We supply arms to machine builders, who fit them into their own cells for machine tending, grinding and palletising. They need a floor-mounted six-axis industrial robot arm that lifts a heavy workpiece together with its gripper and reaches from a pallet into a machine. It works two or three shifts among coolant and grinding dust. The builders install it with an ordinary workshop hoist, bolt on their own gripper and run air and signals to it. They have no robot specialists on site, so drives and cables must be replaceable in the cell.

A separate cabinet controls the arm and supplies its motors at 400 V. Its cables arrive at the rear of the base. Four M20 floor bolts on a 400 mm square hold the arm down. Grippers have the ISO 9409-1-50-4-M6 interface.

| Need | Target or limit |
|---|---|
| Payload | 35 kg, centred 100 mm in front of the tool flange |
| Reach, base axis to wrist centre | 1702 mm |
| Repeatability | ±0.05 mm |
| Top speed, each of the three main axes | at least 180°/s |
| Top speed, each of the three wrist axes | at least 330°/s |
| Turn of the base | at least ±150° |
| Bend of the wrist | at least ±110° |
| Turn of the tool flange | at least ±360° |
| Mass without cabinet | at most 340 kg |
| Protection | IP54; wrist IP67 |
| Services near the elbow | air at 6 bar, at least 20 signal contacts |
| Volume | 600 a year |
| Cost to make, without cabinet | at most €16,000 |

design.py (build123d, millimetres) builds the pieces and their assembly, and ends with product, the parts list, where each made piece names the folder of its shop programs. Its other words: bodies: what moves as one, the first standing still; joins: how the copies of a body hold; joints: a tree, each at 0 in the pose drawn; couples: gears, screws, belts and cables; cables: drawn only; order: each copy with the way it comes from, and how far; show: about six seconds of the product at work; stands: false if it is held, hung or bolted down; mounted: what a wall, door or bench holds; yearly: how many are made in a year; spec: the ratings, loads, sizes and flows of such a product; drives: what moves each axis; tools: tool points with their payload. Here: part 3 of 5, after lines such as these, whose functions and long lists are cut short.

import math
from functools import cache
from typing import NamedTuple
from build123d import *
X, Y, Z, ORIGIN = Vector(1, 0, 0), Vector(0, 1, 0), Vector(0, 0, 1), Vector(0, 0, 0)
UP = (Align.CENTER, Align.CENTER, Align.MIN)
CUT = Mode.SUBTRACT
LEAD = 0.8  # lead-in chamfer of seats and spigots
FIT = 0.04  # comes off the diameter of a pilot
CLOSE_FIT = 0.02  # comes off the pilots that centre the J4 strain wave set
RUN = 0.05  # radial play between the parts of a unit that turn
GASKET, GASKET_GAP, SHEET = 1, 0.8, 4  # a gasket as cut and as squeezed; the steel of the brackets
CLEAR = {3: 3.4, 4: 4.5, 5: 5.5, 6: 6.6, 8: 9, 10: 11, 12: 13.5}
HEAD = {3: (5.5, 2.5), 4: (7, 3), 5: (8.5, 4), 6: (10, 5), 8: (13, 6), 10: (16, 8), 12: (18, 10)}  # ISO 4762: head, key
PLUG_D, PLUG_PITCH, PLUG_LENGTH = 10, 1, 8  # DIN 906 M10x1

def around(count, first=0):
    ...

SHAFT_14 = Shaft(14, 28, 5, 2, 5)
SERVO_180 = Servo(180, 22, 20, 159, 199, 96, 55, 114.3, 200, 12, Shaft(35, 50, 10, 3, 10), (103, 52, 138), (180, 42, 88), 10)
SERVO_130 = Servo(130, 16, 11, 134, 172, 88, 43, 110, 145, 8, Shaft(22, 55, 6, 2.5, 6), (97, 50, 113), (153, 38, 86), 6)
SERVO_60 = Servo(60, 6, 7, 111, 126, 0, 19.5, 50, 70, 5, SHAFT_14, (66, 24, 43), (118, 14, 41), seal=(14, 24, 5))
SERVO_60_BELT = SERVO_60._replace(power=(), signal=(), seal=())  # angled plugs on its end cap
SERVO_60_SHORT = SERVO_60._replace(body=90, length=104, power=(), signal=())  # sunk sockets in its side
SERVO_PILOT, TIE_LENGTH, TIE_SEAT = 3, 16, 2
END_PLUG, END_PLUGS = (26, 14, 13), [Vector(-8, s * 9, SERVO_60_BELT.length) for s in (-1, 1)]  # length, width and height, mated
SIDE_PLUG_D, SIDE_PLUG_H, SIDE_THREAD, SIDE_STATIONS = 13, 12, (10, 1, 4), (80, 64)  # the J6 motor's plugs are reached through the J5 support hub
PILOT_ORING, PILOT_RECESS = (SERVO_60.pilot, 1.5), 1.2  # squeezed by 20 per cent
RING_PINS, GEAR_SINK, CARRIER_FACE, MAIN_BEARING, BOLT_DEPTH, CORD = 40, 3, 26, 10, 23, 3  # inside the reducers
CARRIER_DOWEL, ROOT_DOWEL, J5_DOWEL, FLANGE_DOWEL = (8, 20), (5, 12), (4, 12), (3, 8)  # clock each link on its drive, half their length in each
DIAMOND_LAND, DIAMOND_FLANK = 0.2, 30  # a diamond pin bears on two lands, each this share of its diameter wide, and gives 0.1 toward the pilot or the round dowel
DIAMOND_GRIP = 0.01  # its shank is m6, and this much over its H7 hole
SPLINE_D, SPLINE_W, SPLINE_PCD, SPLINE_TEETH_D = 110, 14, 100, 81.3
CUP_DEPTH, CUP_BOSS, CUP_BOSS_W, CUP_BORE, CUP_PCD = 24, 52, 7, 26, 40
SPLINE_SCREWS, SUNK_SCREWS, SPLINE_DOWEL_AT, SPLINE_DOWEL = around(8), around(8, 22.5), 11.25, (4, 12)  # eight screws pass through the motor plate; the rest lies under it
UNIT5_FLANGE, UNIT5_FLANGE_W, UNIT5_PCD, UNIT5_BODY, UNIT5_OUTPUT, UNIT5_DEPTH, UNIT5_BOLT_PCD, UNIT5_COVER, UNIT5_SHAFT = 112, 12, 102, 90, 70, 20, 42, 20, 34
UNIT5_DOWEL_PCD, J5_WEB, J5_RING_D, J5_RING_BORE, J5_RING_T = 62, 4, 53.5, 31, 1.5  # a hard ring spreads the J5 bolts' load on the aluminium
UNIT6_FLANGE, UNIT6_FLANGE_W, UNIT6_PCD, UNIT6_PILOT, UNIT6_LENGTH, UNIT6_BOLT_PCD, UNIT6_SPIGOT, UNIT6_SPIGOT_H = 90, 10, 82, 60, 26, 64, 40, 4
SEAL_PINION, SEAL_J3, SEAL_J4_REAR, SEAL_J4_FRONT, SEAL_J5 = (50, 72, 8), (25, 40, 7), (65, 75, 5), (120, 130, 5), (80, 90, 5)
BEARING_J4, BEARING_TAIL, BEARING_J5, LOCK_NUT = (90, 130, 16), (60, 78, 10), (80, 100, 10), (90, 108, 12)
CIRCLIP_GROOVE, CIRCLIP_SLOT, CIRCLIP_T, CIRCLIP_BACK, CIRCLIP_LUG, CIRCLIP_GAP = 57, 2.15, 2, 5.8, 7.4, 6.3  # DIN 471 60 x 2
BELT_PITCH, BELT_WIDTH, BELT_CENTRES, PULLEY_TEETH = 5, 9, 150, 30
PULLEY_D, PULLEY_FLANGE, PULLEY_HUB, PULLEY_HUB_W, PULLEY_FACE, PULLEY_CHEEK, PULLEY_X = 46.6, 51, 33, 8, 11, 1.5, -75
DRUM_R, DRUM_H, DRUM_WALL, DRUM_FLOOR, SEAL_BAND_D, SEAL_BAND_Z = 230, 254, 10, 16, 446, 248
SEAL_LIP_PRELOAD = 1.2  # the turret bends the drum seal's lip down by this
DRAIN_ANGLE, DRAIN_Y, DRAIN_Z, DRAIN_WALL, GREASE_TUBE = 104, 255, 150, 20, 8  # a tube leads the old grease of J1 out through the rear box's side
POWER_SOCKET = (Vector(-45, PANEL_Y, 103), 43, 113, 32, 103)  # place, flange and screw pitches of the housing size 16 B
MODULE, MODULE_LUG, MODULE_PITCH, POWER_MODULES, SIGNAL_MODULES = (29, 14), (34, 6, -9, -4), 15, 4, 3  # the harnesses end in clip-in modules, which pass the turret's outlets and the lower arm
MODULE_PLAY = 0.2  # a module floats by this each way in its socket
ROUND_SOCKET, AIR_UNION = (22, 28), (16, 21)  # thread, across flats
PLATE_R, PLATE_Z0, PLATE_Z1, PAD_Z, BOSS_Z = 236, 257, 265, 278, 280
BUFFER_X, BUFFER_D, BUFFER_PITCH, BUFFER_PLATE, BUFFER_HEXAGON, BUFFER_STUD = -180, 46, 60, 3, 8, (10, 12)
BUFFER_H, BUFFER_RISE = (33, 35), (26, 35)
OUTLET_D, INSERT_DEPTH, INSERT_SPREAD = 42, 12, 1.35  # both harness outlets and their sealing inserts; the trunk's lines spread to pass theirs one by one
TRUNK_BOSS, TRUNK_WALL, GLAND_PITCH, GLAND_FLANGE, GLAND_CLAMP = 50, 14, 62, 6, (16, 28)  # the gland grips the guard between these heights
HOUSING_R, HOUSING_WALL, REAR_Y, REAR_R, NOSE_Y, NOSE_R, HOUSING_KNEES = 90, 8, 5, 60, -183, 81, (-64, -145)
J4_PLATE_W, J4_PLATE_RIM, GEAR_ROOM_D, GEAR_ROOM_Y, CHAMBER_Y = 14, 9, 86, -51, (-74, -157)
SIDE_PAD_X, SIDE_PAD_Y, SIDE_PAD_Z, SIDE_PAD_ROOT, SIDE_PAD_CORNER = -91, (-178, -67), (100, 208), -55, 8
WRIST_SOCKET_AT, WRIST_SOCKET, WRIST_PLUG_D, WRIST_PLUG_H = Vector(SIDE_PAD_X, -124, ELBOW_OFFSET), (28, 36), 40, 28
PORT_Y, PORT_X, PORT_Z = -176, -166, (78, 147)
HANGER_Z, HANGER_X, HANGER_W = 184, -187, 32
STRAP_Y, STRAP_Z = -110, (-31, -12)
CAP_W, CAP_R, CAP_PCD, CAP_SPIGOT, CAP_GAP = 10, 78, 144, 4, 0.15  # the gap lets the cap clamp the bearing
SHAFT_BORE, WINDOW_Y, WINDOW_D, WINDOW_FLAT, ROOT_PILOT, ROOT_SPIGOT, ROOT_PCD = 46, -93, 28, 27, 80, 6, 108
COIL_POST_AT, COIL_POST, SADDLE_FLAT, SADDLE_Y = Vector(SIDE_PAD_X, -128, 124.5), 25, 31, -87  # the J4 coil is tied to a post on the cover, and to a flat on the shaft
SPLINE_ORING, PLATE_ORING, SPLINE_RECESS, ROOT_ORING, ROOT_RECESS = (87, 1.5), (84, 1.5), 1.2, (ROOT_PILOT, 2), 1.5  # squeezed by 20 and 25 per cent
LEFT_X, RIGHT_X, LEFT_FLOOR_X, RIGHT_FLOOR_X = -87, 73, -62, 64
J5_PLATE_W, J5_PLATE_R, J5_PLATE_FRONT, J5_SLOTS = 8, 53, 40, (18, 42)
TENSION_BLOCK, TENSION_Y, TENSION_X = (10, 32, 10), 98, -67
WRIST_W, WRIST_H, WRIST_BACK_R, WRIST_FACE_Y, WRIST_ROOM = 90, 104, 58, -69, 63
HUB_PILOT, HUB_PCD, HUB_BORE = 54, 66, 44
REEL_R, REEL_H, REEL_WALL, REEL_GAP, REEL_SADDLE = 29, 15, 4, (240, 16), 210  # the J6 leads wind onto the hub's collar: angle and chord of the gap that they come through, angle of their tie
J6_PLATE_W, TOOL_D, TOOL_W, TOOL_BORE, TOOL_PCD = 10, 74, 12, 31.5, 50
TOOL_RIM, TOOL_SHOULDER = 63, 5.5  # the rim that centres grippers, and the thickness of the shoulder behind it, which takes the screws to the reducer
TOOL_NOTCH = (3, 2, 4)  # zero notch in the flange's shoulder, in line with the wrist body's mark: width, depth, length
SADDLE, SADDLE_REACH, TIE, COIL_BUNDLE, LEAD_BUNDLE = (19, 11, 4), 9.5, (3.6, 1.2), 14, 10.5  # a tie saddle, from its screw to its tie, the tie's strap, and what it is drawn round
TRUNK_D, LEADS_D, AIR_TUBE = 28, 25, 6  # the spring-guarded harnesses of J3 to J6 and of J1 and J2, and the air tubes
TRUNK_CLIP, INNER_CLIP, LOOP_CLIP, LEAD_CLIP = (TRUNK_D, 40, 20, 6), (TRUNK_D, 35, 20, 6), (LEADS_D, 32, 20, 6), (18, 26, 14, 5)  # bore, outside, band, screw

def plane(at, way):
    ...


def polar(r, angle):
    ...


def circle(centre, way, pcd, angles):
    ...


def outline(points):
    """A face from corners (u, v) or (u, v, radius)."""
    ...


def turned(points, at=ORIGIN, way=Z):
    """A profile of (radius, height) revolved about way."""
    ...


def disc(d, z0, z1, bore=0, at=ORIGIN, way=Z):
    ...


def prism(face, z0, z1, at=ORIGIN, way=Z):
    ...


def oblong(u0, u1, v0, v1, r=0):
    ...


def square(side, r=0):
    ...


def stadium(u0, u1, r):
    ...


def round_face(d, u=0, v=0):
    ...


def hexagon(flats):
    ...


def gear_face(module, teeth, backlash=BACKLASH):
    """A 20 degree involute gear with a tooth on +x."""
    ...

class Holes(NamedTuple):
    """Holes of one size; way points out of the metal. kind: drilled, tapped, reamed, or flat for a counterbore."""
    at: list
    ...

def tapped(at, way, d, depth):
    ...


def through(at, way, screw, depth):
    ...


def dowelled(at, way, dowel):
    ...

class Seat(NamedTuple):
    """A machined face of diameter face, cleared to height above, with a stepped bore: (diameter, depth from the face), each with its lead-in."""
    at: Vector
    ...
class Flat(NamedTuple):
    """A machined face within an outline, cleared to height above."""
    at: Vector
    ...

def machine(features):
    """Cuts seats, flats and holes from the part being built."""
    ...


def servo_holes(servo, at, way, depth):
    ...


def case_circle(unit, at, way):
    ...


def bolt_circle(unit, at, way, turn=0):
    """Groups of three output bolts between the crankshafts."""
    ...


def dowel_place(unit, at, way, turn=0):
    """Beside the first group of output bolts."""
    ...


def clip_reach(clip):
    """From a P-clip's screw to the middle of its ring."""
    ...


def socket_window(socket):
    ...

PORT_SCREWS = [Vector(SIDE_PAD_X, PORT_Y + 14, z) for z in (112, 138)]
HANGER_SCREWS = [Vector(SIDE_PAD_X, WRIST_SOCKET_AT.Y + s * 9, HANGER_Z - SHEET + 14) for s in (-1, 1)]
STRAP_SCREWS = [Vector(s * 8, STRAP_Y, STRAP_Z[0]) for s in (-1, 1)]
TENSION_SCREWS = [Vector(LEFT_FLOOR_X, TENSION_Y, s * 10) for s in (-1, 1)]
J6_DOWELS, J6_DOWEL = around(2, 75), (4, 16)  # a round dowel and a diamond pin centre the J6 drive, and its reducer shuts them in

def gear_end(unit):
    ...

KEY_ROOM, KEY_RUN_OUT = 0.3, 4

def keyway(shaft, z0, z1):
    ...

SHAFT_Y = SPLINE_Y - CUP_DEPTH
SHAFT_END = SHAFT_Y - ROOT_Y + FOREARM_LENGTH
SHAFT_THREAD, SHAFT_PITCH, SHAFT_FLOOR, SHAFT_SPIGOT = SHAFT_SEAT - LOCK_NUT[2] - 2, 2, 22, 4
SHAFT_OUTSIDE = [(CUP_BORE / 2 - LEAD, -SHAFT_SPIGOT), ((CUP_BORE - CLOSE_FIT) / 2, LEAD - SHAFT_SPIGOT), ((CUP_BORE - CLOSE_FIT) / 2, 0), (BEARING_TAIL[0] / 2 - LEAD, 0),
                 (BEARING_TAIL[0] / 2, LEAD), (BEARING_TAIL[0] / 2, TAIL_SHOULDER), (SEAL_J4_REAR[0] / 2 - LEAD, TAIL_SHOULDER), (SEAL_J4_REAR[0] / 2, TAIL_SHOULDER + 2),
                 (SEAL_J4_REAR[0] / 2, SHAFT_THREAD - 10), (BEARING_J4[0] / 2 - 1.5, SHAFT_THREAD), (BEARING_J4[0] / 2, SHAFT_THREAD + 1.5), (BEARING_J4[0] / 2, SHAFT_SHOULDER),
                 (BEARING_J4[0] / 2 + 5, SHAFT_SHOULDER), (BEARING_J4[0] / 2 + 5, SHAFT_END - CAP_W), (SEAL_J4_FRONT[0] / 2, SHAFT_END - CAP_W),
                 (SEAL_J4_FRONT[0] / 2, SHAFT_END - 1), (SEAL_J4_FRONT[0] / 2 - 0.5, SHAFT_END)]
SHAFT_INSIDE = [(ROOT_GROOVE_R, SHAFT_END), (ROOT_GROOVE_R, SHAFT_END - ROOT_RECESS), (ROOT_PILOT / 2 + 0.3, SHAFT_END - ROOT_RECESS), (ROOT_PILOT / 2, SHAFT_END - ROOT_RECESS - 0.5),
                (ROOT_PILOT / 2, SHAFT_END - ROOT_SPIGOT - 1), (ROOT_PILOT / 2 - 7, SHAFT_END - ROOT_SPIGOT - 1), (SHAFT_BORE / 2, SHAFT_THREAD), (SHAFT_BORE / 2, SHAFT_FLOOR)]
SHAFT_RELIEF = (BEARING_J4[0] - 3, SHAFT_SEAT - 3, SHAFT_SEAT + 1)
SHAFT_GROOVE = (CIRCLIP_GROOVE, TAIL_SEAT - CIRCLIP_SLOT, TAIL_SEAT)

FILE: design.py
SHAFT = {
    "saddle seat": Flat(Vector(SADDLE_FLAT, 0, SHAFT_Y - SADDLE_Y), X, oblong(-20, 20, -SADDLE[1], SADDLE[1])),
    "saddle screw": tapped([Vector(SADDLE_FLAT, SADDLE_REACH / 2, SHAFT_Y - SADDLE_Y)], X, 4, 10),
    "grommet seat": Flat(Vector(0, WINDOW_FLAT, SHAFT_Y - WINDOW_Y), Y, square(WINDOW_D + 8, 8), 8),
    "cable window": Holes([Vector(0, WINDOW_FLAT, SHAFT_Y - WINDOW_Y)], Y, WINDOW_D, 10, "flat"),
    "cup screws": tapped(circle(ORIGIN, -Z, CUP_PCD, around(8)), -Z, 8, 15),
    "root screws": tapped(circle(Z * SHAFT_END, Z, ROOT_PCD, around(12, 15)), Z, 6, CAP_W + 2),
    "dowel": dowelled([Vector(ROOT_PCD / 2, 0, SHAFT_END)], Z, ROOT_DOWEL),
}


def make_j4_shaft():
    with BuildPart() as shaft:
        add(turned([(0, -SHAFT_SPIGOT), *SHAFT_OUTSIDE, *SHAFT_INSIDE, (0, SHAFT_FLOOR)]))
        add([disc(BEARING_J4[0] + 2, z0, z1, bore=d) for d, z0, z1 in (SHAFT_RELIEF, SHAFT_GROOVE)], mode=CUT)
        machine(SHAFT)
    return shaft.part


class Ring(NamedTuple):
    """A turned ring: outside and inside profiles, both from the low face up, and its holes."""
    outside: list
    inside: list
    holes: dict


def make_ring(ring):
    with BuildPart() as part:
        add(turned([*ring.outside, *ring.inside[::-1]]))
        machine(ring.holes)
    return part.part


def spigot(d, z, way=1, fit=FIT):
    """The end of a pilot at z with its lead-in, low end (1) or high end (-1)."""
    return [((d - fit) / 2 - LEAD, z), ((d - fit) / 2, z + way * LEAD)][::way]


def mouth(d, z, way=1):
    return [(d / 2 + LEAD, z), (d / 2, z + way * LEAD)][::way]


def sealed_mouth(z, way=1):
    """The mouth of a motor's pilot bore, with the recess for its O-ring."""
    r, wide, floor = PILOT_ORING[0] / 2, PILOT_ORING[0] / 2 + 1.3 * PILOT_ORING[1], z + way * PILOT_RECESS
    return [(wide, z), (wide, floor), (r + 0.3, floor), (r, floor + way * 0.3)][::way]


def sunk_screws(at, screw, sink, thickness):
    return {"screw seats": Holes(at, Z, HEAD[screw][0] + 0.5, sink, "flat"), "screws": through([p - Z * sink for p in at], Z, screw, thickness - sink)}


CAP_BORE, CAP_SINK = SEAL_J4_FRONT[0] + 2, 5
J4_CAP = Ring([*spigot(BEARING_J4[1], -CAP_SPIGOT), ((BEARING_J4[1] - FIT) / 2, CAP_GAP), (NOSE_R - 0.5, CAP_GAP), (NOSE_R - 0.5, CAP_W / 2), (CAP_R, CAP_W)],
              [(CAP_BORE / 2, -CAP_SPIGOT), (CAP_BORE / 2, CAP_W - SEAL_J4_FRONT[2] - 0.5), (SEAL_J4_FRONT[1] / 2, CAP_W - SEAL_J4_FRONT[2] - 0.5), *mouth(SEAL_J4_FRONT[1], CAP_W, -1)],
              sunk_screws(circle(Z * CAP_W, Z, CAP_PCD, around(12, 15)), 5, CAP_SINK, CAP_W))
HEAD_ROOM = (10, 5.5)  # width and depth of the notches in the J4 motor plate over the spline's sunk screws
J4_PLATE = Ring([*spigot(SPLINE_D, 0, fit=CLOSE_FIT), ((SPLINE_D - CLOSE_FIT) / 2, J4_PLATE_RIM), (SPLINE_PCD / 2 - 6, J4_PLATE_RIM), (SPLINE_PCD / 2 - 6, J4_PLATE_W)],
                [(PLATE_ORING[0] / 2 + PLATE_ORING[1], 0), (PLATE_ORING[0] / 2 + PLATE_ORING[1], SPLINE_RECESS), (SERVO_60.pilot / 2, SPLINE_RECESS), *sealed_mouth(J4_PLATE_W, -1)],
                {"screws": through(circle(Z * J4_PLATE_RIM, Z, SPLINE_PCD, SPLINE_SCREWS), Z, 5, J4_PLATE_RIM), "motor screws": servo_holes(SERVO_60, Z * J4_PLATE_W, Z, J4_PLATE_W + 1),
                 **{f"notch {k + 1}": Flat(Z * HEAD_ROOM[1], -Z, Rot(0, 0, a) * stadium(SPLINE_PCD / 2, SPLINE_D, HEAD_ROOM[0] / 2), HEAD_ROOM[1] + 1) for k, a in enumerate(SUNK_SCREWS)}})
J6_PLATE = Ring([(UNIT6_FLANGE / 2 - 0.5, 0), (UNIT6_FLANGE / 2, 0.5), (UNIT6_FLANGE / 2, J6_PLATE_W)],
                [*sealed_mouth(0), (SERVO_60.pilot / 2, J6_PLATE_W - 3.5), (UNIT6_PILOT / 2, J6_PLATE_W - 3.5), *mouth(UNIT6_PILOT, J6_PLATE_W, -1)],
                {"screws": through(circle(ORIGIN, -Z, UNIT6_PCD, around(12)), -Z, 4, J6_PLATE_W), "motor screws": servo_holes(SERVO_60, ORIGIN, -Z, J6_PLATE_W + 2),
                 "dowels": Holes(circle(ORIGIN, Z, UNIT6_PCD, J6_DOWELS), -Z, 4, J6_PLATE_W + 2, "reamed")})
HUB_SEAT, HUB_W, HUB_SINK = RIGHT_FLOOR_X - WRIST_W / 2, RIGHT_FLOOR_X - WRIST_W / 2 + 3, 4.5
REEL_TOP, REEL_BORE = HUB_W + REEL_H, 2 * (REEL_R - REEL_WALL)
HUB_SADDLE = Vector(REEL_R + 3, SADDLE_REACH / 2, HUB_W).rotate(Axis.Z, REEL_SADDLE)
J5_HUB = Ring([*spigot(HUB_PILOT, -5), ((HUB_PILOT - FIT) / 2, 0), *spigot(BEARING_J5[0], 0), ((BEARING_J5[0] - FIT) / 2, HUB_SEAT),
               (BEARING_J5[0] / 2 + 3, HUB_SEAT), (BEARING_J5[0] / 2 + 3, HUB_W), (REEL_R, HUB_W), *spigot(2 * REEL_R, REEL_TOP, -1, 0)],
              [*mouth(HUB_BORE, -5), (HUB_BORE / 2, HUB_W - 12), (REEL_BORE / 2, HUB_W - 2), *mouth(REEL_BORE, REEL_TOP, -1)],
              {**sunk_screws(circle(Z * HUB_W, Z, HUB_PCD, around(6)), 4, HUB_SINK, HUB_W), "saddle screw": tapped([HUB_SADDLE], Z, 4, 8),
               "gap": Flat(Z * HUB_W, Z, Rot(0, 0, REEL_GAP[0]) * oblong(REEL_GAP[1], 2 * REEL_R, -REEL_R, REEL_R), REEL_H + 1)})
TOOL_SINK = TOOL_W - TOOL_SHOULDER + 3  # the M3 heads end flush with the shoulder; the way to them notches the rim
TOOL_FLANGE = Ring([(TOOL_D / 2 - 0.5, 0), (TOOL_D / 2, 0.5), (TOOL_D / 2, TOOL_SHOULDER - 0.5), (TOOL_D / 2 - 0.5, TOOL_SHOULDER),
                    ((TOOL_RIM - FIT) / 2, TOOL_SHOULDER), *spigot(TOOL_RIM, TOOL_W, -1)],
                   [*mouth(UNIT6_SPIGOT, 0), (UNIT6_SPIGOT / 2, UNIT6_SPIGOT_H + 0.5), (TOOL_BORE / 2, UNIT6_SPIGOT_H + 0.5), *mouth(TOOL_BORE, TOOL_W, -1)],
                   {**sunk_screws(circle(Z * TOOL_W, Z, UNIT6_BOLT_PCD, around(16, 11.25)), 3, TOOL_SINK, TOOL_W),
                    "tool screws": tapped(circle(Z * TOOL_W, Z, TOOL_PCD, around(4, 45)), Z, 6, TOOL_W + 2),
                    "tool dowel": Holes(circle(Z * TOOL_W, Z, TOOL_PCD, [90]), Z, 6, TOOL_W + 2, "reamed"),
                    "dowel": Holes(circle(Z * TOOL_W, Z, UNIT6_BOLT_PCD, [90]), Z, FLANGE_DOWEL[0], TOOL_W + 2, "reamed"),
                    "zero notch": Flat(Z * (TOOL_SHOULDER - TOOL_NOTCH[2]), Z, stadium(TOOL_D / 2 - TOOL_NOTCH[1] + TOOL_NOTCH[0] / 2, TOOL_D, TOOL_NOTCH[0] / 2), TOOL_W)})


def make_j4_bearing_cap():
    return make_ring(J4_CAP)

def make_j4_motor_plate():
    return make_ring(J4_PLATE)


def make_j6_motor_plate():
    return make_ring(J6_PLATE)


def make_j5_support_hub():
    return make_ring(J5_HUB)


def make_tool_flange():
    return make_ring(TOOL_FLANGE)


J5_PLATE = {"pilot": Seat(ORIGIN, -Z, SERVO_60.pilot + 4, [(SERVO_60.pilot, J5_PLATE_W + 0.5)], 1), "motor screws": servo_holes(SERVO_60, ORIGIN, -Z, J5_PLATE_W + 2)}


def j5_plate_face():
    with BuildSketch() as face:
        Circle(J5_PLATE_R)
        add(oblong(-J5_PLATE_R - 1, -J5_PLATE_FRONT, -J5_PLATE_R, J5_PLATE_R), mode=CUT)
        with GridLocations(2 * J5_SLOTS[0], 2 * J5_SLOTS[1], 2, 2):
            SlotCenterToCenter(4, CLEAR[5] + 0.5, mode=CUT)
        Circle(SERVO_60.pilot / 2 - 2, mode=CUT)
    return face.sketch


def make_j5_motor_plate():
    with BuildPart() as plate:
        extrude(j5_plate_face(), J5_PLATE_W)
        machine(J5_PLATE)
    return plate.part


TENSION = [through([Vector(0, p.Z, TENSION_BLOCK[2]) for p in TENSION_SCREWS], Z, 4, TENSION_BLOCK[2]),
           tapped([Vector(-TENSION_BLOCK[0] / 2, 0, LEFT_FLOOR_X - TENSION_X)], -X, 4, TENSION_BLOCK[0] + 2)]


def make_tension_block():
    with BuildPart() as block:
        Box(*TENSION_BLOCK, align=UP)
        machine(TENSION)
    return block.part


# ================================================================ sheet brackets at the elbow
class Angle(NamedTuple):
    """A bent bracket: the leg lies on z = 0 and runs along x, the foot stands on x = 0."""
    leg: list
    holes: list


BEND_R, BRACKET_FOOT = 4, 21
PORT_MID, PORT_HALF, PORT_LENGTH = sum(PORT_Z) / 2, (PORT_Z[1] - PORT_Z[0]) / 2, SIDE_PAD_X - PORT_X
PORT_UNIONS, PORT_SOCKETS = [(x, 18.5) for x in (24, 55)], [(x, -18.5) for x in (24, 57)]
USER_SOCKET, USER_SOCKET_PITCH, USER_SOCKET_D = 26, 19, 18
USER_SOCKET_SCREWS = tapped([Vector(x + u * USER_SOCKET_PITCH / 2, y + v * USER_SOCKET_PITCH / 2, 0) for x, y in PORT_SOCKETS for u in (-1, 1) for v in (-1, 1)], -Z, 3, SHEET + 2)
PORT_BRACKET = Angle([(0, -PORT_HALF), (PORT_LENGTH, -PORT_HALF, 3), (PORT_LENGTH, PORT_HALF, 3), (0, PORT_HALF)],
                     [Holes([Vector(p) for p in PORT_UNIONS], -Z, AIR_UNION[0] + 0.5, SHEET + 1), Holes([Vector(p) for p in PORT_SOCKETS], -Z, USER_SOCKET_D + 0.5, SHEET + 1),
                      through([Vector(0, p.Z - PORT_MID, p.Y - PORT_Y) for p in PORT_SCREWS], -X, 5, SHEET), USER_SOCKET_SCREWS])
HANGER_LENGTH = SIDE_PAD_X - HANGER_X
HANGER_CLIP = (HANGER_LENGTH - TRUNK_CLIP[2] / 2 - 1, clip_reach(TRUNK_CLIP))
HANGER = Angle([(0, -HANGER_W / 2), (HANGER_LENGTH, -HANGER_W / 2, 3), (HANGER_LENGTH, HANGER_CLIP[1] + 9, 3), (HANGER_LENGTH - 22, HANGER_CLIP[1] + 9, 3),
                (HANGER_LENGTH - 22, HANGER_W / 2, 3), (0, HANGER_W / 2)],
               [through([Vector(HANGER_CLIP)], -Z, 6, SHEET), through([Vector(0, p.Y - WRIST_SOCKET_AT.Y, p.Z - HANGER_Z + SHEET) for p in HANGER_SCREWS], -X, 5, SHEET)])


def make_angle(angle):
    half, bend = angle.leg[-1][1], BEND_R + SHEET
    section = outline([(0, 0, bend), (bend + 1, 0), (bend + 1, SHEET), (SHEET, SHEET, BEND_R), (SHEET, BRACKET_FOOT), (0, BRACKET_FOOT)])
    with BuildPart() as bracket:
        extrude(outline(angle.leg) & oblong(bend, 200, -100, 100), SHEET, dir=Z)
        add(prism(section, -half, half, way=-Y))
        machine(angle.holes)
    return bracket.part


def make_port_bracket():
    return make_angle(PORT_BRACKET)


def make_harness_hanger():
    return make_angle(HANGER)


def strap_face():
    low, top = STRAP_Z[0] - 8, STRAP_Z[1] + clip_reach(LEAD_CLIP) + 17
    with BuildSketch() as face:
        add(outline([(-14, low, 3), (14, low, 3), (14, low + 16, 3), (9, low + 16, 1), (9, top, 3), (-9, top, 3), (-9, low + 16, 1), (-14, low + 16, 3)]))
        with Locations(*((p.X, p.Z) for p in STRAP_SCREWS)):
            Circle(CLEAR[4] / 2, mode=CUT)
        with Locations((0, STRAP_Z[1])):
            Circle(CLEAR[5] / 2, mode=CUT)
    return face.sketch


def make_lead_strap():
    with BuildPart() as strap:
        extrude(strap_face(), SHEET)
    return strap.part


MARK, MARK_T, MARK_LINE = 8, 1, 0.3


def make_zero_mark():
    with BuildPart() as mark:
        extrude(square(MARK, 1), MARK_T)
        with Locations((0, 0, MARK_T)):
            Box(0.15, MARK - 2, 2 * MARK_LINE, mode=CUT)
    return mark.part


# ================================================================ bought: servo motors; z = 0 is the flange's face, the sockets look along +x
def servo_rooms(s):
    """Radius and ends of the motor's inner room, the shaft's radius in it, and the bearings' radius and width."""
    return 0.42 * s.frame, s.flange + 2, s.body - 0.08 * s.frame, s.shaft.d / 2, s.shaft.d, 0.08 * s.frame


def servo_outline(s):
    half = s.frame / 2
    with BuildSketch() as face:
        add(square(s.frame))
        for a in around(4):
            add(Rot(0, 0, a) * outline([(s.groove, s.groove, 0.07 * s.frame), (half + 1, s.groove), (half + 1, half + 1), (s.groove, half + 1)]), mode=CUT)
    return face.sketch


def tie_holes(s):
    """For the bolts of the rear end shield, one beside each corner groove."""
    return tapped([Vector(0.445 * s.frame, 0.245 * s.frame, s.body + TIE_SEAT).rotate(Axis.Z, a) for a in around(4)], Z, s.tie, TIE_LENGTH + 3)


SIDE_SOCKETS = Holes([Vector(SERVO_60.frame / 2, 0, z) for z in SIDE_STATIONS], X, SIDE_THREAD[0], SIDE_THREAD[2] + 2, "tapped", SIDE_THREAD[1], SIDE_THREAD[2] + 2.1)


def screw_head(d):
    head, key = HEAD[d]
    return disc(head, 0, 0.7 * d) - prism(hexagon(key), 0.2 * d, d)


@cache
def make_servo_case(s):
    room, front, rear, shaft, race, width = servo_rooms(s)
    half = s.frame / 2
    with BuildPart() as case:
        extrude(square(s.frame, s.corner), s.flange)
        extrude(servo_outline(s), s.body if s.cap else s.length)
        add(prism(square(s.frame + 2) - square(s.frame, s.corner), 0, s.length), mode=CUT)
        add(disc(s.pilot - FIT, -SERVO_PILOT, 0))
        for z in ([s.flange + 1, s.body - 5] if s.cap else [s.body - 31, s.body]):  # seams of the end shields
            add(prism(square(s.frame + 2) - square(s.frame - 1.2), z, z + 0.8), mode=CUT)
        if s.cap:
            add(turned([(0, s.body), (s.cap / 2, s.body), (s.cap / 2, s.length, 3), (0, s.length)]))
            foot, lobe = s.cap / 2 + 5, 0.3 * s.cap  # the cap's cross-shaped foot, and its screws
            add([Rot(0, 0, a) * prism(oblong(-foot, foot, -lobe, lobe, 2), s.body, s.body + 5) for a in (0, 90)])
            add([Rot(0, 0, a) * Pos(foot - 3.5, side * (lobe - 4), s.body + 5) * screw_head(3) for a in around(4) for side in (-1, 1)])
            add([Pos(p) * prism(square(1.5 * s.tie + 3, 1), -TIE_SEAT, 0) for p in tie_holes(s).at])
            machine([tie_holes(s)])
        if s is SERVO_180:
            add([Rot(0, 0, a) * prism(oblong(s.cap / 2 - 2, s.cap / 2 + 1, -1.5, 1.5), s.body + 8, s.length + 1) for a in around(36)[4:-3]], mode=CUT)  # fins of the cap
        if s is SERVO_130:
            add([Rot(0, 0, a) * prism(oblong(half - 1, half + 1, y - 1, y + 1), s.flange + 2, s.body - 8) for a in around(4) for y in (-19, 19)], mode=CUT)
        for socket, root in ((s.power, half - 2), (s.signal, s.cap / 2 - 12 if s.cap else half - 2)):
            if socket:
                z, w, reach = socket
                barrel = 0.32 * w if s.cap else 0
                add(prism(oblong(-max(w, 20) / 2, max(w, 20) / 2, z - w / 2, min(z + w / 2, s.length - 4), 2), root, reach - barrel - 4 * (socket is s.signal and s.cap > 0), way=X))
                if s.cap:
                    add(turned([(0, root), (0.37 * w, root), (0.37 * w, reach - 2), (0.4 * w, reach - 2), (0.4 * w, reach), (0.32 * w, reach), (0.32 * w, reach - 3), (0, reach - 3)], Z * z, X))
                if s.cap and socket is s.power:  # screws of the socket's flange
                    add([plane(Vector(reach - barrel, u * 0.39 * w, z + v * 0.39 * w), X) * screw_head(3) for u in (-1, 1) for v in (-1, 1)])
        if s is SERVO_60_BELT:
            add([prism(oblong(-END_PLUG[0] / 2, END_PLUG[0] / 2, -END_PLUG[1] / 2, END_PLUG[1] / 2, 2), 0, END_PLUG[2], p) for p in END_PLUGS])
        if s is SERVO_60_SHORT:
            machine([SIDE_SOCKETS])
        if s.seal:
            add(disc(s.seal[1], -SERVO_PILOT, s.seal[2] - SERVO_PILOT), mode=CUT)
        add(turned([(0, -SERVO_PILOT), (shaft + 0.5, -SERVO_PILOT), (shaft + 0.5, front - width), (race, front - width), (race, front), (room, front), (room, rear), (race, rear),
                    (race, s.body), (0.3 * s.frame * 0.75, s.body), (0.3 * s.frame * 0.75, s.length - 3), (0, s.length - 3)]), mode=CUT)
        machine([through(servo_holes(s, Z * s.flange, Z, 0).at, Z, s.screw, s.flange)])
    return case.part


def servo_span(s, a, b):
    _, front, rear, *_ = servo_rooms(s)
    return front + a * (rear - front), front + b * (rear - front)


def make_servo_stator(s):  # laminations and windings
    room, bore = servo_rooms(s)[0], 0.26 * s.frame
    (w0, w1), (z0, z1) = servo_span(s, 0.02, 0.7), servo_span(s, 0.12, 0.6)
    with BuildPart() as stator:
        add(turned([(bore, z0), (bore + 2, z0), (bore + 2, w0, 2), (room - 2, w0, 2), (room - 2, z0), (room, z0), (room, z1), (room - 2, z1), (room - 2, w1, 2),
                    (bore + 2, w1, 2), (bore + 2, z1), (bore, z1)]))
    return stator.part


def make_servo_brake(s):  # spring-applied, released by 24 V
    room, _, _, shaft, *_ = servo_rooms(s)
    z0, z1 = servo_span(s, 0.74, 1)
    d0, d1 = servo_span(s, 0.79, 0.84)
    with BuildPart() as brake:
        add(disc(1.8 * room, z0, z1, bore=2 * shaft + 6))
        add(disc(1.5 * room, d0, d1), mode=CUT)
    return brake.part


def make_servo_encoder(s):  # multi-turn absolute
    with BuildPart() as encoder:
        add(disc(0.45 * s.frame, s.body + 2, s.length - 4))
        add(disc(0.5 * s.shaft.d + 1, s.body, s.length - 7), mode=CUT)
    return encoder.part


def make_servo_bearing(s):
    *_, shaft, race, width = servo_rooms(s)
    with BuildPart() as bearing:
        add(disc(2 * race, 0, width, bore=2 * (shaft + RUN)))
    return bearing.part


def shaft_key(shaft, z0, z1):  # DIN 6885 A: h9 wide in a JS9 keyway, so that it bears on both flanks
    return prism(Rot(0, 0, 90) * stadium(z0 + shaft.key / 2, z1 - shaft.key / 2, shaft.key / 2), 0, shaft.d / 2 + shaft.key_out, way=X)


def shaft_end(s):
    return Holes([Z * -s.shaft.length], -Z, s.shaft.screw, 2.2 * s.shaft.screw + 4, "tapped")


@cache
def make_servo_rotor(s):  # shaft, magnets and brake disc
    room, front, rear, shaft, _, width = servo_rooms(s)
    (m0, m1), (d0, d1) = servo_span(s, 0.12, 0.6), servo_span(s, 0.795, 0.835)
    r, end = (s.shaft.d - FIT / 2) / 2, -s.shaft.length
    with BuildPart() as rotor:
        add(turned([(0, end), (r - 0.5, end), (r, end + 0.5), (r, front + RUN), (shaft + 2, front + RUN), (shaft + 2, m0), (0.26 * s.frame - 0.8, m0), (0.26 * s.frame - 0.8, m1),
                    (shaft + 2, m1), (shaft + 2, d0), (0.72 * room, d0), (0.72 * room, d1), (shaft + 2, d1), (shaft + 2, rear - RUN), (shaft, rear - RUN), (shaft, rear + width),
                    (shaft / 2, rear + width), (shaft / 2, s.length - 8), (0, s.length - 8)]))
        add(shaft_key(s.shaft, end + KEY_RUN_OUT + 1, -8))
        machine([shaft_end(s)])
    return rotor.part


# ================================================================ bought: cycloidal reducers; z = 0 is the output face, the first crankshaft lies on +x
def crank_places(u):
    return [Vector(polar(u.module * (u.pinion + u.wheel) / 2, a)) for a in around(u.cranks)]


def output_bolts(u):
    return Holes(bolt_circle(u, ORIGIN, Z), Z, u.bolt, BOLT_DEPTH, "tapped", passage=BOLT_DEPTH + 1)


def carrier_dowel(u):
    return dowelled(dowel_place(u, ORIGIN, Z), Z, CARRIER_DOWEL)


def o_rings(u):
    """Bore and station of the ring on the case's pilot, and of the one in the output face."""
    return (u.body - 5, -u.stations[2] - 7), (u.carrier - 13, -0.8)


def cycloid_room(u):
    """The carrier's journals, and where the two discs begin and end."""
    return u.carrier / 2 - 12, -CARRIER_FACE - MAIN_BEARING, MAIN_BEARING - u.stations[3]


def make_cycloid_case(u):
    (top, flange0, flange1, end), r, body = (-z for z in u.stations), u.carrier / 2, (u.body - FIT) / 2
    _, z0, z1 = cycloid_room(u)
    bore, z = o_rings(u)[0]
    with BuildPart() as case:
        add(turned([(r + 0.3, top), (body - LEAD, top), (body, top - LEAD), (body, flange0), (u.flange / 2, flange0), (u.flange / 2, flange1), (body, flange1), (body, z + 2), (bore / 2, z + 2),
                    (bore / 2, z - 2), (body, z - 2), (body, end + LEAD), (body - LEAD, end), (r, end), (r, z1), (r - 2, z1), (r - 2, z0), (r, z0), (r, -CARRIER_FACE), (r + 0.3, -CARRIER_FACE)]))
        add([disc(5, z1, z0, at=Vector(polar(r - 2.6, a))) for a in around(RING_PINS)])  # ring pins
        machine([through(case_circle(u, Z * flange0, Z), Z, u.screw, flange0 - flange1)])
    return case.part


def make_cycloid_bearing(u):  # one of the angular-contact pair
    with BuildPart() as bearing:
        add(disc(u.carrier, 0, MAIN_BEARING, bore=2 * (cycloid_room(u)[0] + RUN)))
    return bearing.part


def carrier_posts(u):
    return [Vector(polar(0.27 * u.carrier, a)) for a in around(u.cranks, 180 / u.cranks)]


def make_cycloid_carrier(u):
    journal, z0, z1 = cycloid_room(u)
    r, hole, floor = (u.carrier - FIT) / 2, u.module * (u.pinion + 2) + 6, -gear_end(u) - 1
    bore, _ = o_rings(u)[1]
    with BuildPart() as carrier:
        add(turned([(0, 0), (bore / 2 - 0.5, 0), (bore / 2 - 0.5, -2.3), (bore / 2 + 3.5, -2.3), (bore / 2 + 3.5, 0), (r - LEAD, 0), (r, -LEAD), (r, RUN - CARRIER_FACE),
                    (journal, RUN - CARRIER_FACE), (journal, z0), (0, z0)]))
        add(turned([(0, z1), (journal, z1), (journal, z1 - MAIN_BEARING - RUN), (r - 2, z1 - MAIN_BEARING - RUN), (r - 2, -u.length), (0, -u.length)]))
        add([disc(0.16 * u.carrier, z1, z0, at=p) for p in carrier_posts(u)])
        add(disc(hole, -u.length, 0), mode=CUT)
        for p in crank_places(u):
            add([disc(u.module * (u.wheel + 2) + 2, floor, 0, at=p), disc(0.1 * u.carrier + 2 * RUN, z1 - MAIN_BEARING, 0, at=p),
                 disc(0.1 * u.carrier + 6, z1, z0, at=p)], mode=CUT)
        machine([output_bolts(u), carrier_dowel(u)])
    return carrier.part


def disc_width(u):
    _, z0, z1 = cycloid_room(u)
    return (z0 - z1) / 2 - 0.2


def make_cycloid_disc(u):  # its wobble of a millimetre isn't drawn
    width, lobes = disc_width(u), RING_PINS - 1
    rim = Face(Wire([Edge.make_spline([polar(u.carrier / 2 - 6.5 + 1.1 * (-1) ** k, a) for k, a in enumerate(around(2 * lobes))], periodic=True)]))
    with BuildPart() as wheel:
        add(prism(rim, 0, width))
        add([disc(0.16 * u.carrier + 3, 0, width, at=p) for p in carrier_posts(u)] + [disc(u.module * (u.pinion + 2) + 6, 0, width)], mode=CUT)
        add([disc(0.1 * u.carrier + 5 + 2 * RUN, 0, width, at=p) for p in crank_places(u)], mode=CUT)
    return wheel.part


def make_cycloid_crank(u):  # crankshaft with its spur gear
    _, z0, z1 = cycloid_room(u)
    with BuildPart() as crank:
        add(prism(Rot(0, 0, 180 / u.wheel) * gear_face(u.module, u.wheel), -GEAR_SINK - u.width, -GEAR_SINK))
        add([disc(0.1 * u.carrier, z1 - MAIN_BEARING + 1, -GEAR_SINK), disc(0.1 * u.carrier + 5, z1 + RUN, z0 - RUN)])
    return crank.part


# ================================================================ bought: strain wave reducers; their fine teeth are drawn smooth
def make_circular_spline():  # z = 0 is its seat, the motor is above
    with BuildPart() as ring:
        add(turned([(SPLINE_TEETH_D / 2 + 0.1, 0), *spigot(SPLINE_D, 0, 1, CLOSE_FIT), *spigot(SPLINE_D, SPLINE_W, -1, CLOSE_FIT), (SPLINE_TEETH_D / 2 + 0.1, SPLINE_W)]))
        with PolarLocations(SPLINE_PCD / 2, 16):
            Hole(CLEAR[5] / 2)
        machine([Holes(circle(ORIGIN, Z, SPLINE_PCD, [SPLINE_DOWEL_AT - 90]), -Z, SPLINE_DOWEL[0], SPLINE_DOWEL[1] / 2, "reamed")])  # its floor shuts the pin in
    return ring.part


def make_flexspline():
    r, boss, low = SPLINE_TEETH_D / 2 - 0.3, CUP_BOSS / 2, -CUP_DEPTH
    with BuildPart() as cup:
        add(turned([(CUP_BORE / 2, low), (boss, low), (boss, low + 0.5), (r - 0.5, low + 0.5, 4), (r - 0.5, -1), (r, 0), (r, SPLINE_W), (r - 1.5, SPLINE_W), (r - 1.5, low + 1.5, 3),
                    (boss, low + 1.5), (boss, low + CUP_BOSS_W), (CUP_BORE / 2, low + CUP_BOSS_W)]))
        with PolarLocations(CUP_PCD / 2, 8):
            Hole(CLEAR[8] / 2)
    return cup.part


def make_wave_generator():  # its keyed hub drives it through an Oldham ring, drawn as one with it
    r, bore = SPLINE_TEETH_D / 2 - 2, SHAFT_14.d / 2
    with BuildPart() as plug:
        add(turned([(CLEAR[5] / 2, -3), (15.7, -3), (15.7, 0), (r - 1, 0), (r, 1), (r, SPLINE_W - 0.3), (r - 3, SPLINE_W - 0.3), (r - 3, 10), (r - 7, 10), (r - 7, SPLINE_W - 0.3),
                    (15.7, SPLINE_W - 0.3), (15.7, SPLINE_W + 6), *mouth(SHAFT_14.d, SPLINE_W + 6, -1)[::-1], (bore, 0), (CLEAR[5] / 2, 0)]))
        add(keyway(SHAFT_14, 0, SPLINE_W + 6), mode=CUT)
    return plug.part


UNIT5_BOLTS = Holes(circle(Z * -UNIT5_DEPTH, -Z, UNIT5_BOLT_PCD, around(12, 15)), -Z, 6, 11, "tapped", passage=11.2)
UNIT5_DOWEL = dowelled(circle(Z * -UNIT5_DEPTH, -Z, UNIT5_DOWEL_PCD, [0]), -Z, J5_DOWEL)
UNIT6_BOLTS = tapped(circle(Z * UNIT6_LENGTH, Z, UNIT6_BOLT_PCD, around(16, 11.25)), Z, 3, 8)
UNIT6_DOWEL = dowelled(circle(Z * UNIT6_LENGTH, Z, UNIT6_BOLT_PCD, [90]), Z, FLANGE_DOWEL)
UNIT6_SHAFT, UNIT6_WEB = SHAFT_14.length - J6_PLATE_W, 2.5  # where the motor's shaft ends; the generator's web for the end screw


def make_unit5_housing():  # z = 0 is its seat; the input is above, in two bearings in the cover
    r, bore, shaft, teeth = (UNIT5_BODY - FIT) / 2, UNIT5_OUTPUT / 2 + RUN, SHAFT_14.d / 2 + RUN, SPLINE_TEETH_D / 2 + 0.1
    with BuildPart() as housing:
        add(turned([(shaft, UNIT5_COVER), (24, UNIT5_COVER), (r, UNIT5_FLANGE_W + 3), (r, UNIT5_FLANGE_W), (UNIT5_FLANGE / 2, UNIT5_FLANGE_W), (UNIT5_FLANGE / 2, 0), (r, 0), (r, -13),
                    (r - 1, -14), (bore, -14), (bore, -12 - RUN), (bore + 4, -12 - RUN), (bore + 4, -8 + RUN), (bore, -8 + RUN), (bore, -7.5), (teeth, -7.5), (teeth, UNIT5_FLANGE_W),
                    (shaft, UNIT5_FLANGE_W)]))
        with PolarLocations(UNIT5_PCD / 2, 12, 15):
            Hole(CLEAR[4] / 2)
    return housing.part


def make_unit5_output():  # crossed roller ring and flexspline
    r, cup, top = (UNIT5_OUTPUT - FIT) / 2, SPLINE_TEETH_D / 2 - 0.3, UNIT5_FLANGE_W - 1
    with BuildPart() as output:
        add(turned([(0, -UNIT5_DEPTH), *spigot(UNIT5_OUTPUT, -UNIT5_DEPTH), (r, -12), (r + 4, -12), (r + 4, -8), (r, -8), (r, -7), (cup, -7), (cup, top), (cup - 1, top), (cup - 1, -6), (0, -6)]))
        machine([UNIT5_BOLTS, UNIT5_DOWEL])
    return output.part


def make_unit5_input():  # wave generator on its shaft
    r, plug, top = (SHAFT_14.d - FIT / 2) / 2, SPLINE_TEETH_D / 2 - 1.5, UNIT5_FLANGE_W - 1
    with BuildPart() as shaft:
        add(turned([(0, RUN - 6), (10, RUN - 6), (10, 2), (plug, 2), (plug, top), (12, top), (12, UNIT5_FLANGE_W - RUN),
                    (r, UNIT5_FLANGE_W - RUN), (r, UNIT5_SHAFT - 0.5), (r - 0.5, UNIT5_SHAFT), (0, UNIT5_SHAFT)]))
        add(shaft_key(SHAFT_14, UNIT5_COVER + 1, UNIT5_SHAFT - 1))
    return shaft.part


def make_unit6_housing():  # z = 0 is its seat, the output is above
    with BuildPart() as housing:
        add(turned([(24.2, -3), *spigot(UNIT6_PILOT, -3), ((UNIT6_PILOT - FIT) / 2, 0), (UNIT6_FLANGE / 2, 0), (UNIT6_FLANGE / 2, UNIT6_FLANGE_W), (27, UNIT6_FLANGE_W), (27, 12), (29, 12),
                    (29, 14), (27, 14), (27, 20), (24.2, 20)]))
        with PolarLocations(UNIT6_PCD / 2, 12):
            Hole(CLEAR[4] / 2)
    return housing.part


def make_unit6_output():
    with BuildPart() as output:
        add(turned([(27 + RUN, UNIT6_FLANGE_W + 0.3), (TOOL_D / 2, UNIT6_FLANGE_W + 0.3), (TOOL_D / 2, UNIT6_LENGTH),
                    ((UNIT6_SPIGOT - FIT) / 2, UNIT6_LENGTH), *spigot(UNIT6_SPIGOT, UNIT6_LENGTH + UNIT6_SPIGOT_H, -1),
                    (0, UNIT6_LENGTH + UNIT6_SPIGOT_H), (0, UNIT6_LENGTH), (5.5, UNIT6_LENGTH), (5.5, 21), (23, 21), (23, 2), (24, 2), (24, 20.2), (27 + RUN, 20.2),
                    (27 + RUN, 14 + RUN), (29 + RUN, 14 + RUN), (29 + RUN, 12 - RUN), (27 + RUN, 12 - RUN)]))
        machine([UNIT6_BOLTS, UNIT6_DOWEL])
    return output.part


def make_unit6_input():  # wave generator, screwed to the end of the motor's shaft
    top = UNIT6_SHAFT + UNIT6_WEB
    with BuildPart() as plug:
        add(turned([*mouth(SHAFT_14.d, 0)[::-1], (22.8, 0), (22.8, 9), (12, 9), (12, top), (CLEAR[5] / 2, top), (CLEAR[5] / 2, UNIT6_SHAFT), (SHAFT_14.d / 2, UNIT6_SHAFT)]))
        add(keyway(SHAFT_14, 0, UNIT6_SHAFT), mode=CUT)
    return plug.part


# ================================================================ bought: bearings, seals, belt, fittings, screws
def make_bearing_ring(size, outer):
    """The rollers or balls are drawn as one ring with the outer race."""
    bore, rim, w = size[0] / 2, size[1] / 2, size[2]
    mid, gap, roll = (bore + rim) / 2, (rim - bore) / 8, (rim - bore) / 3.5
    with BuildPart() as ring:
        if outer:
            add(turned([(rim, 0.5), (rim - 0.5, 0), (mid + gap, 0), (mid + gap, w / 2 - roll + gap), (mid, w / 2 - roll),
                        (mid - roll, w / 2), (mid, w / 2 + roll), (mid + gap, w / 2 + roll - gap),
                        (mid + gap, w), (rim - 0.5, w), (rim, w - 0.5)]))
        else:
            add(turned([(bore, 0.5), (bore + 0.5, 0), (mid - gap, 0), (mid - gap, w / 2 - roll + gap - RUN), (mid - roll - RUN, w / 2), (mid - gap, w / 2 + roll - gap + RUN), (mid - gap, w),
                        (bore + 0.5, w), (bore, w - 0.5)]))
    return ring.part


def make_shaft_seal(size):
    """The air side lies on z = 0, the lip faces the grease. Rim and lip are drawn as fitted, without their oversize"""
    r, h, w = size[0] / 2, (size[1] - size[0]) / 2, size[2]
    rim = [(0.93, 0), (1, 0.1), (1, 0.9), (0.93, 1), (0.76, 1), (0.72, 0.95), (0.72, 0.28)]
    lip = [(0.3, 0.28), (0.25, 0.42), (0.3, 0.56), (0.36, 0.8), (0.3, 0.95), (0.23, 0.95), (0, 0.72), (0.2, 0.28), (0.22, 0)]
    with BuildPart() as seal:
        add(turned([(r + a * h, b * w) for a, b in rim] + [(r + a * w, b * w) for a, b in lip]))
    return seal.part


def make_o_ring(bore, cord):
    with BuildPart() as ring:
        Torus((bore + cord) / 2, cord / 2)
    return ring.part


def make_v_ring():  # 405 inside when free; drawn stretched onto its band
    r, high = SEAL_BAND_D / 2, PLATE_Z0 - SEAL_BAND_Z + SEAL_LIP_PRELOAD
    with BuildPart() as ring:
        add(turned([(r, 0), (r + 6.5, 0), (r + 6.5, 3.4), (r + 2.5, 4.5), (r + 6.5, high - 0.8), (r + 6, high), (r + 1, 6), (r, 6)]))
    return ring.part


def make_lock_nut():
    with BuildPart() as nut:
        add(turned([(LOCK_NUT[0] / 2, 0), (LOCK_NUT[1] / 2 - 4, 0), (LOCK_NUT[1] / 2, 3), (LOCK_NUT[1] / 2, LOCK_NUT[2]), (LOCK_NUT[0] / 2, LOCK_NUT[2])]))
        with PolarLocations(LOCK_NUT[1] / 2, 4):
            Box(7, 8, 3 * LOCK_NUT[2], mode=CUT)
    return nut.part


def make_circlip():
    inner, lug = CIRCLIP_GROOVE / 2, CIRCLIP_GAP / 2 + 2.5
    with BuildPart() as ring:
        with BuildSketch():
            add([round_face(CIRCLIP_GROOVE + 1.6 * CIRCLIP_BACK, 0, 0.2 * CIRCLIP_BACK), oblong(-lug - 2.5, lug + 2.5, -inner - CIRCLIP_LUG + 1, 0, 1)])
            add([round_face(CIRCLIP_GROOVE), oblong(-CIRCLIP_GAP / 2, CIRCLIP_GAP / 2, -CIRCLIP_GROOVE, 0)], mode=CUT)
            with Locations(*((s * lug, -inner - 3.5) for s in (-1, 1))):
                Circle(1.25, mode=CUT)
        extrude(amount=CIRCLIP_T)
    return ring.part


PULLEY_PITCH_R, PULLEY_W = PULLEY_TEETH * BELT_PITCH / (2 * math.pi), PULLEY_HUB_W + PULLEY_FACE + 2 * PULLEY_CHEEK
BELT_Z = (PULLEY_W + PULLEY_HUB_W) / 2


def set_screw_hole(flanged):
    """In the hub of the flanged pulley, and between the teeth of the plain one, which has no hub."""
    d, z = (PULLEY_HUB, PULLEY_HUB_W / 2) if flanged else (PULLEY_D, BELT_Z)
    return Holes([Vector(0, d / 2, z)], Y, 5, (d - SHAFT_14.d) / 2 + 1, "tapped", passage=(d - SHAFT_14.d) / 2 + 1.1)


def make_pulley(flanged):
    groove = outline([(0.3, 1.65), (-2.2, 1.5, 1.4), (-2.2, -1.5, 1.4), (0.3, -1.65)])
    with BuildPart() as pulley:
        with BuildSketch(Plane.XY.offset(PULLEY_HUB_W + PULLEY_CHEEK)):
            Circle(PULLEY_D / 2)
            with PolarLocations(PULLEY_D / 2, PULLEY_TEETH, 180 / PULLEY_TEETH):
                add(groove, mode=CUT)
        extrude(amount=PULLEY_FACE)
        if flanged:
            add([disc(PULLEY_HUB, 0, PULLEY_HUB_W), *(disc(PULLEY_FLANGE, z, z + PULLEY_CHEEK) for z in (PULLEY_HUB_W, PULLEY_W - PULLEY_CHEEK))])
        add([disc(SHAFT_14.d, 0, PULLEY_W), keyway(SHAFT_14, 0, PULLEY_W)], mode=CUT)
        machine([set_screw_hole(flanged)])
    return pulley.part


def make_belt():
    def spot(s, h):
        """s along the pitch line from the top of the first pulley, h outside it."""
        half, r = BELT_CENTRES + math.pi * PULLEY_PITCH_R, PULLEY_PITCH_R + h
        turn, s = divmod(s, half)
        p = (s, r) if s < BELT_CENTRES else (BELT_CENTRES + r * math.sin((s - BELT_CENTRES) / PULLEY_PITCH_R), r * math.cos((s - BELT_CENTRES) / PULLEY_PITCH_R))
        return (BELT_CENTRES - p[0], -p[1]) if turn % 2 else p

    tooth = [(-1.7, -0.55), (-1.1, -2.1), (0, -2.5), (1.1, -2.1), (1.7, -0.55)]
    teeth = round(2 * BELT_CENTRES / BELT_PITCH + PULLEY_TEETH)
    with BuildPart() as belt:
        with BuildSketch():
            add(stadium(0, BELT_CENTRES, PULLEY_PITCH_R + 1.2))
            add(outline([spot(k * BELT_PITCH + u, h) for k in range(teeth) for u, h in tooth]), mode=CUT)
        extrude(amount=BELT_WIDTH / 2, both=True)
    return belt.part


@cache
def make_screw(d, length):  # ISO 4762
    head, key = HEAD[d]
    with BuildPart() as screw:
        add(turned([(0, -length), (0.4 * d, -length), (d / 2, 0.1 * d - length), (d / 2, 0), (head / 2, 0), (head / 2, 0.9 * d), (head / 2 - 0.1 * d, d), (0, d)]))
        add(prism(hexagon(key), 0.45 * d, d), mode=CUT)
    return screw.part


def make_countersunk_screw(d, length):  # ISO 10642
    with BuildPart() as screw:
        add(turned([(0, -length), (0.4 * d, -length), (d / 2, 0.1 * d - length), (d / 2, -0.62 * d), (1.12 * d, 0), (0, 0)]))
        add(prism(hexagon(HEAD[d - 1][1]), -0.44 * d, 0), mode=CUT)
    return screw.part


def make_hex(flats, high, thread=0, length=0, bore=0):
    """A nut (bore), a hexagon bolt (thread and length) or a standoff (both)."""
    with BuildPart() as part:
        extrude(hexagon(flats), high)
        if thread:
            add(disc(thread, -length, 0))
        if bore:
            add(disc(bore, 1.5 * bool(thread), high), mode=CUT)
    return part.part


def make_socket_plug(d, length, key):
    """A taper plug or a set screw; z = 0 is its outer end."""
    with BuildPart() as plug:
        add(turned([(0, 0), (d / 2, 0), (d / 2, 0.7 - length), (d / 2 - 0.7, -length), (0, -length)]))
        add(prism(hexagon(key), -length / 2, 0), mode=CUT)
    return plug.part


def make_dowel(d, length):
    with BuildPart() as pin:
        Cylinder(d / 2, length, align=UP)
        chamfer(pin.edges().filter_by(GeomType.CIRCLE), 0.1 * d)
    return pin.part


def make_diamond_pin(d, length, seated):  # the shank is below; the head bears on two lands along y, and is relieved along x
    land, r, shank, neck = DIAMOND_LAND * d / 2, (d - FIT) / 2, (d + DIAMOND_GRIP) / 2, seated - 0.5
    high = math.sqrt(r ** 2 - land ** 2)
    wide = land + high * math.tan(math.radians(DIAMOND_FLANK))
    flanks = outline([(wide, 0), (0, high * wide / (wide - land)), (-wide, 0), (0, -high * wide / (wide - land))])
    with BuildPart() as pin:
        add(turned([(0, 0), (0.4 * d, 0), (shank, 0.1 * d), (shank, neck), (r, neck), (r, length - 0.2 * d), (0.4 * d, length), (0, length)]))
        add(prism(square(2 * d) - flanks, neck, length), mode=CUT)
    return pin.part


CLIP_TAB = 2.4


def make_p_clip(clip):
    """Its screw stands on the origin, its ring lies toward -x with its axis along y."""
    bore, outside, band, screw = clip
    centre = Vector(-clip_reach(clip), 0, outside / 2)
    with BuildPart() as part:
        add([disc(outside, -band / 2, band / 2, at=centre, way=Y), prism(oblong(centre.X, 7, -band / 2, band / 2), 0, CLIP_TAB)])
        add(disc(bore, -band, band, at=centre, way=Y), mode=CUT)
        Hole(CLEAR[screw] / 2)
    return part.part


def make_tie_saddle():
    """Its screw stands on the origin; the cables run along x, and the tie passes under its +x end."""
    (length, width, high), (strap, thick) = SADDLE, TIE
    with BuildPart() as saddle:
        extrude(oblong(-width / 2, length - width / 2, -width / 2, width / 2, 1.5), high)
        with Locations(X * SADDLE_REACH):
            Box(strap + 1, width, thick + 0.1, align=UP, mode=CUT)
        machine([through([Z * high], Z, 4, high)._replace(sink=9)])
    return saddle.part

def make_tie(bundle):
    """Drawn tight round a saddle and a bundle, with its tail cut off."""
    (_, width, high), (strap, thick) = SADDLE, TIE
    r, low = max(bundle, width) / 2, thick + 0.1

    def loop(out):
        crown = high + bundle - r
        return Face(Wire([Edge.make_line((-width / 2 - out, low - out), (width / 2 + out, low - out)), Edge.make_line((width / 2 + out, low - out), (r + out, crown)),
                          Edge.make_three_point_arc((r + out, crown), (0, crown + r + out), (-r - out, crown)), Edge.make_line((-r - out, crown), (-width / 2 - out, low - out))]))

    with BuildPart() as tie:
        add(prism(loop(thick), -strap / 2, strap / 2, way=X))
        add(prism(oblong(-width / 2 - 4, -width / 2, 0.5, 5), -strap / 2 - 1, strap / 2 + 1, way=X))
        add(prism(loop(0), -strap, strap, way=X), mode=CUT)
    return tie.part


def make_grommet(d, depth, cables):
    """A slit sealing insert with a hole for each cable: (diameter, place)."""
    with BuildPart() as bush:
        add(turned([(0, -depth), (d / 2, -depth), (d / 2, 0), (d / 2 + 3, 0), (d / 2 + 3, 2), (0, 2)]))
        for bore, at in cables:
            with Locations(at):
                Hole(bore / 2)
    return bush.part


def make_buffer():
    with BuildPart() as buffer:
        with BuildSketch():
            Circle(BUFFER_D / 2 + 2)
            SlotCenterToCenter(BUFFER_PITCH, 15)
            with GridLocations(BUFFER_PITCH, 0, 2, 1):
                Circle(CLEAR[6] / 2, mode=CUT)
        extrude(amount=BUFFER_PLATE)
        add(turned([(0, BUFFER_PLATE), (BUFFER_D / 2, BUFFER_PLATE), (BUFFER_D / 2 - 1, BUFFER_H[0], 8), (0, BUFFER_H[0])]))
    return buffer.part


def make_rear_buffer():
    with BuildPart() as buffer:
        extrude(hexagon(BUFFER_D - 5), BUFFER_HEXAGON)
        add(turned([(0, -BUFFER_STUD[1]), (BUFFER_STUD[0] / 2, -BUFFER_STUD[1]), (BUFFER_STUD[0] / 2, 1), (BUFFER_D / 2 - 4, 1), (BUFFER_D / 2 - 4, BUFFER_HEXAGON + 2),
                    (BUFFER_D / 2, BUFFER_HEXAGON + 2), (BUFFER_D / 2 - 1, BUFFER_H[1], 8), (0, BUFFER_H[1])]))
    return buffer.part


FITTING_THREAD, FITTING_H = 7, 18


def make_grease_fitting():
    with BuildPart() as fitting:
        extrude(hexagon(14), 8)
        add([disc(PLUG_D, -FITTING_THREAD, 0), disc(13.5, 8, FITTING_H)])
        add([disc(6, -FITTING_THREAD, 2), disc(GREASE_TUBE, 2, FITTING_H)], mode=CUT)
    return fitting.part


BULKHEAD_LENGTH, BULKHEAD_NUT = 14, 4


def make_bulkhead(size, high, bore):
    """A round socket or an air union that a nut holds in a sheet."""
    thread, flats = size
    with BuildPart() as fitting:
        extrude(hexagon(flats), 5)
        add([disc(thread, -BULKHEAD_LENGTH, 0), disc(flats - 4, 5, high)])
        add(disc(bore, *((-BULKHEAD_LENGTH, high) if size == AIR_UNION else (high - 6, high))), mode=CUT)
    return fitting.part


def make_user_socket():
    with BuildPart() as socket:
        extrude(square(USER_SOCKET, 2.5), 2.5)
        add(turned([(0, -12), (USER_SOCKET_D / 2, -12), (USER_SOCKET_D / 2, 0), (9.5, 0), (9.5, 12), (7.5, 12), (7.5, 6), (0, 6)]))
        with GridLocations(USER_SOCKET_PITCH, USER_SOCKET_PITCH, 2, 2):
            Hole(CLEAR[3] / 2)
    return socket.part


SOCKET_FLANGE, SOCKET_INSERT = 5, 18


def module_stations(socket):
    count = POWER_MODULES if socket is POWER_SOCKET else SIGNAL_MODULES
    return [(k - (count - 1) / 2) * MODULE_PITCH for k in range(count)]


def module_lugs(play=0):
    span, wide, z0, z1 = MODULE_LUG
    return prism(oblong(-span / 2, span / 2, -wide / 2 - play, wide / 2 + play), z0 - play, z1 + play)


def make_socket_module():  # the socket's hinged frame shuts on its two lugs
    with BuildPart() as module:
        extrude(oblong(-MODULE[0] / 2, MODULE[0] / 2, -MODULE[1] / 2, MODULE[1] / 2, 1), -SOCKET_INSERT)
        add(module_lugs())
    return module.part


def make_panel_socket(socket):
    """A rectangular heavy-duty socket with a frame for modules; the one for power has two locking levers."""
    _, w, h, across, along = socket
    power = socket is POWER_SOCKET
    with BuildPart() as part:
        extrude(oblong(-w / 2, w / 2, -h / 2, h / 2, 5), SOCKET_FLANGE)
        add(prism(oblong(1 - w / 2, w / 2 - 1, 5 - along / 2, along / 2 - 5, 4), 0, 30 if power else 14))
        add(prism(oblong(4.5 - w / 2, w / 2 - 4.5, 10 - along / 2, along / 2 - 10, 2), -SOCKET_INSERT, 0))
        room = len(module_stations(socket)) * MODULE_PITCH / 2
        add(prism(oblong(-MODULE[0] / 2 - MODULE_PLAY, MODULE[0] / 2 + MODULE_PLAY, -room, room), -SOCKET_INSERT, 0), mode=CUT)
        add([Pos(0, v) * module_lugs(MODULE_PLAY) for v in module_stations(socket)], mode=CUT)
        if power:
            add(prism(oblong(6 - w / 2, w / 2 - 6, 10 - along / 2, along / 2 - 10, 3), 30, 36))
            lever = outline([(8, 10, 3), (36, 10, 8), (46, 24, 6), (62, 36), (62, 41), (40, 38, 10), (30, 44, 5), (14, 42, 4), (22, 28, 5), (8, 22, 3)])
            for turn in (0, 180):
                add([Rot(0, 0, turn) * prism(lever, x, x + 3, way=X) for x in (w / 2 - 1.5, -w / 2 - 1.5)])
                add(Rot(0, 0, turn) * prism(oblong(-w / 2, w / 2, 57, 62), 37, 40))
        with GridLocations(across, along, 2, 2):
            Cylinder(CLEAR[4] / 2, 3 * SOCKET_FLANGE, mode=CUT)
    return part.part


def make_socket_gasket(socket):
    _, w, h, across, along = socket
    with BuildPart() as gasket:
        with BuildSketch():
            RectangleRounded(w, h, 5)
            add(socket_window(socket), mode=CUT)
            with GridLocations(across, along, 2, 2):
                Circle(CLEAR[4] / 2, mode=CUT)
        extrude(amount=GASKET)
    return gasket.part


def make_trunk_gland():
    """Two halves, drawn as one, that press the insert's collar and grip the end of the guard; what runs down the guard leaves by the slot on its low side."""
    r, (low, top) = OUTLET_D / 2, GLAND_CLAMP
    with BuildPart() as gland:
        extrude(stadium(-GLAND_PITCH / 2, GLAND_PITCH / 2, 7), GLAND_FLANGE)
        add(turned([(0, 0), (r + 5, 0), (r + 5, 4), (TRUNK_D / 2 + 5, low), (TRUNK_D / 2 + 4, top), (0, top)]))
        add(turned([(0, 0), (r + 3.2, 0), (r + 3.2, 1.6), (r - 2, 1.6), (TRUNK_D / 2, low), (TRUNK_D / 2, top), (0, top)]), mode=CUT)
        add(prism(oblong(-3, 3, 0, r + 6), 1.6, GLAND_FLANGE), mode=CUT)
        with GridLocations(GLAND_PITCH, 0, 2, 1):
            Hole(CLEAR[5] / 2)
    return gland.part


COUPLING = (30, 6, 13)  # thread between the wrist socket and its plug: diameter, from, to


def make_wrist_socket():
    with BuildPart() as socket:
        extrude(hexagon(WRIST_SOCKET[1]), 5)
        add([disc(WRIST_SOCKET[0], -BULKHEAD_LENGTH, 0), disc(COUPLING[0], 5, COUPLING[2])])
    return socket.part
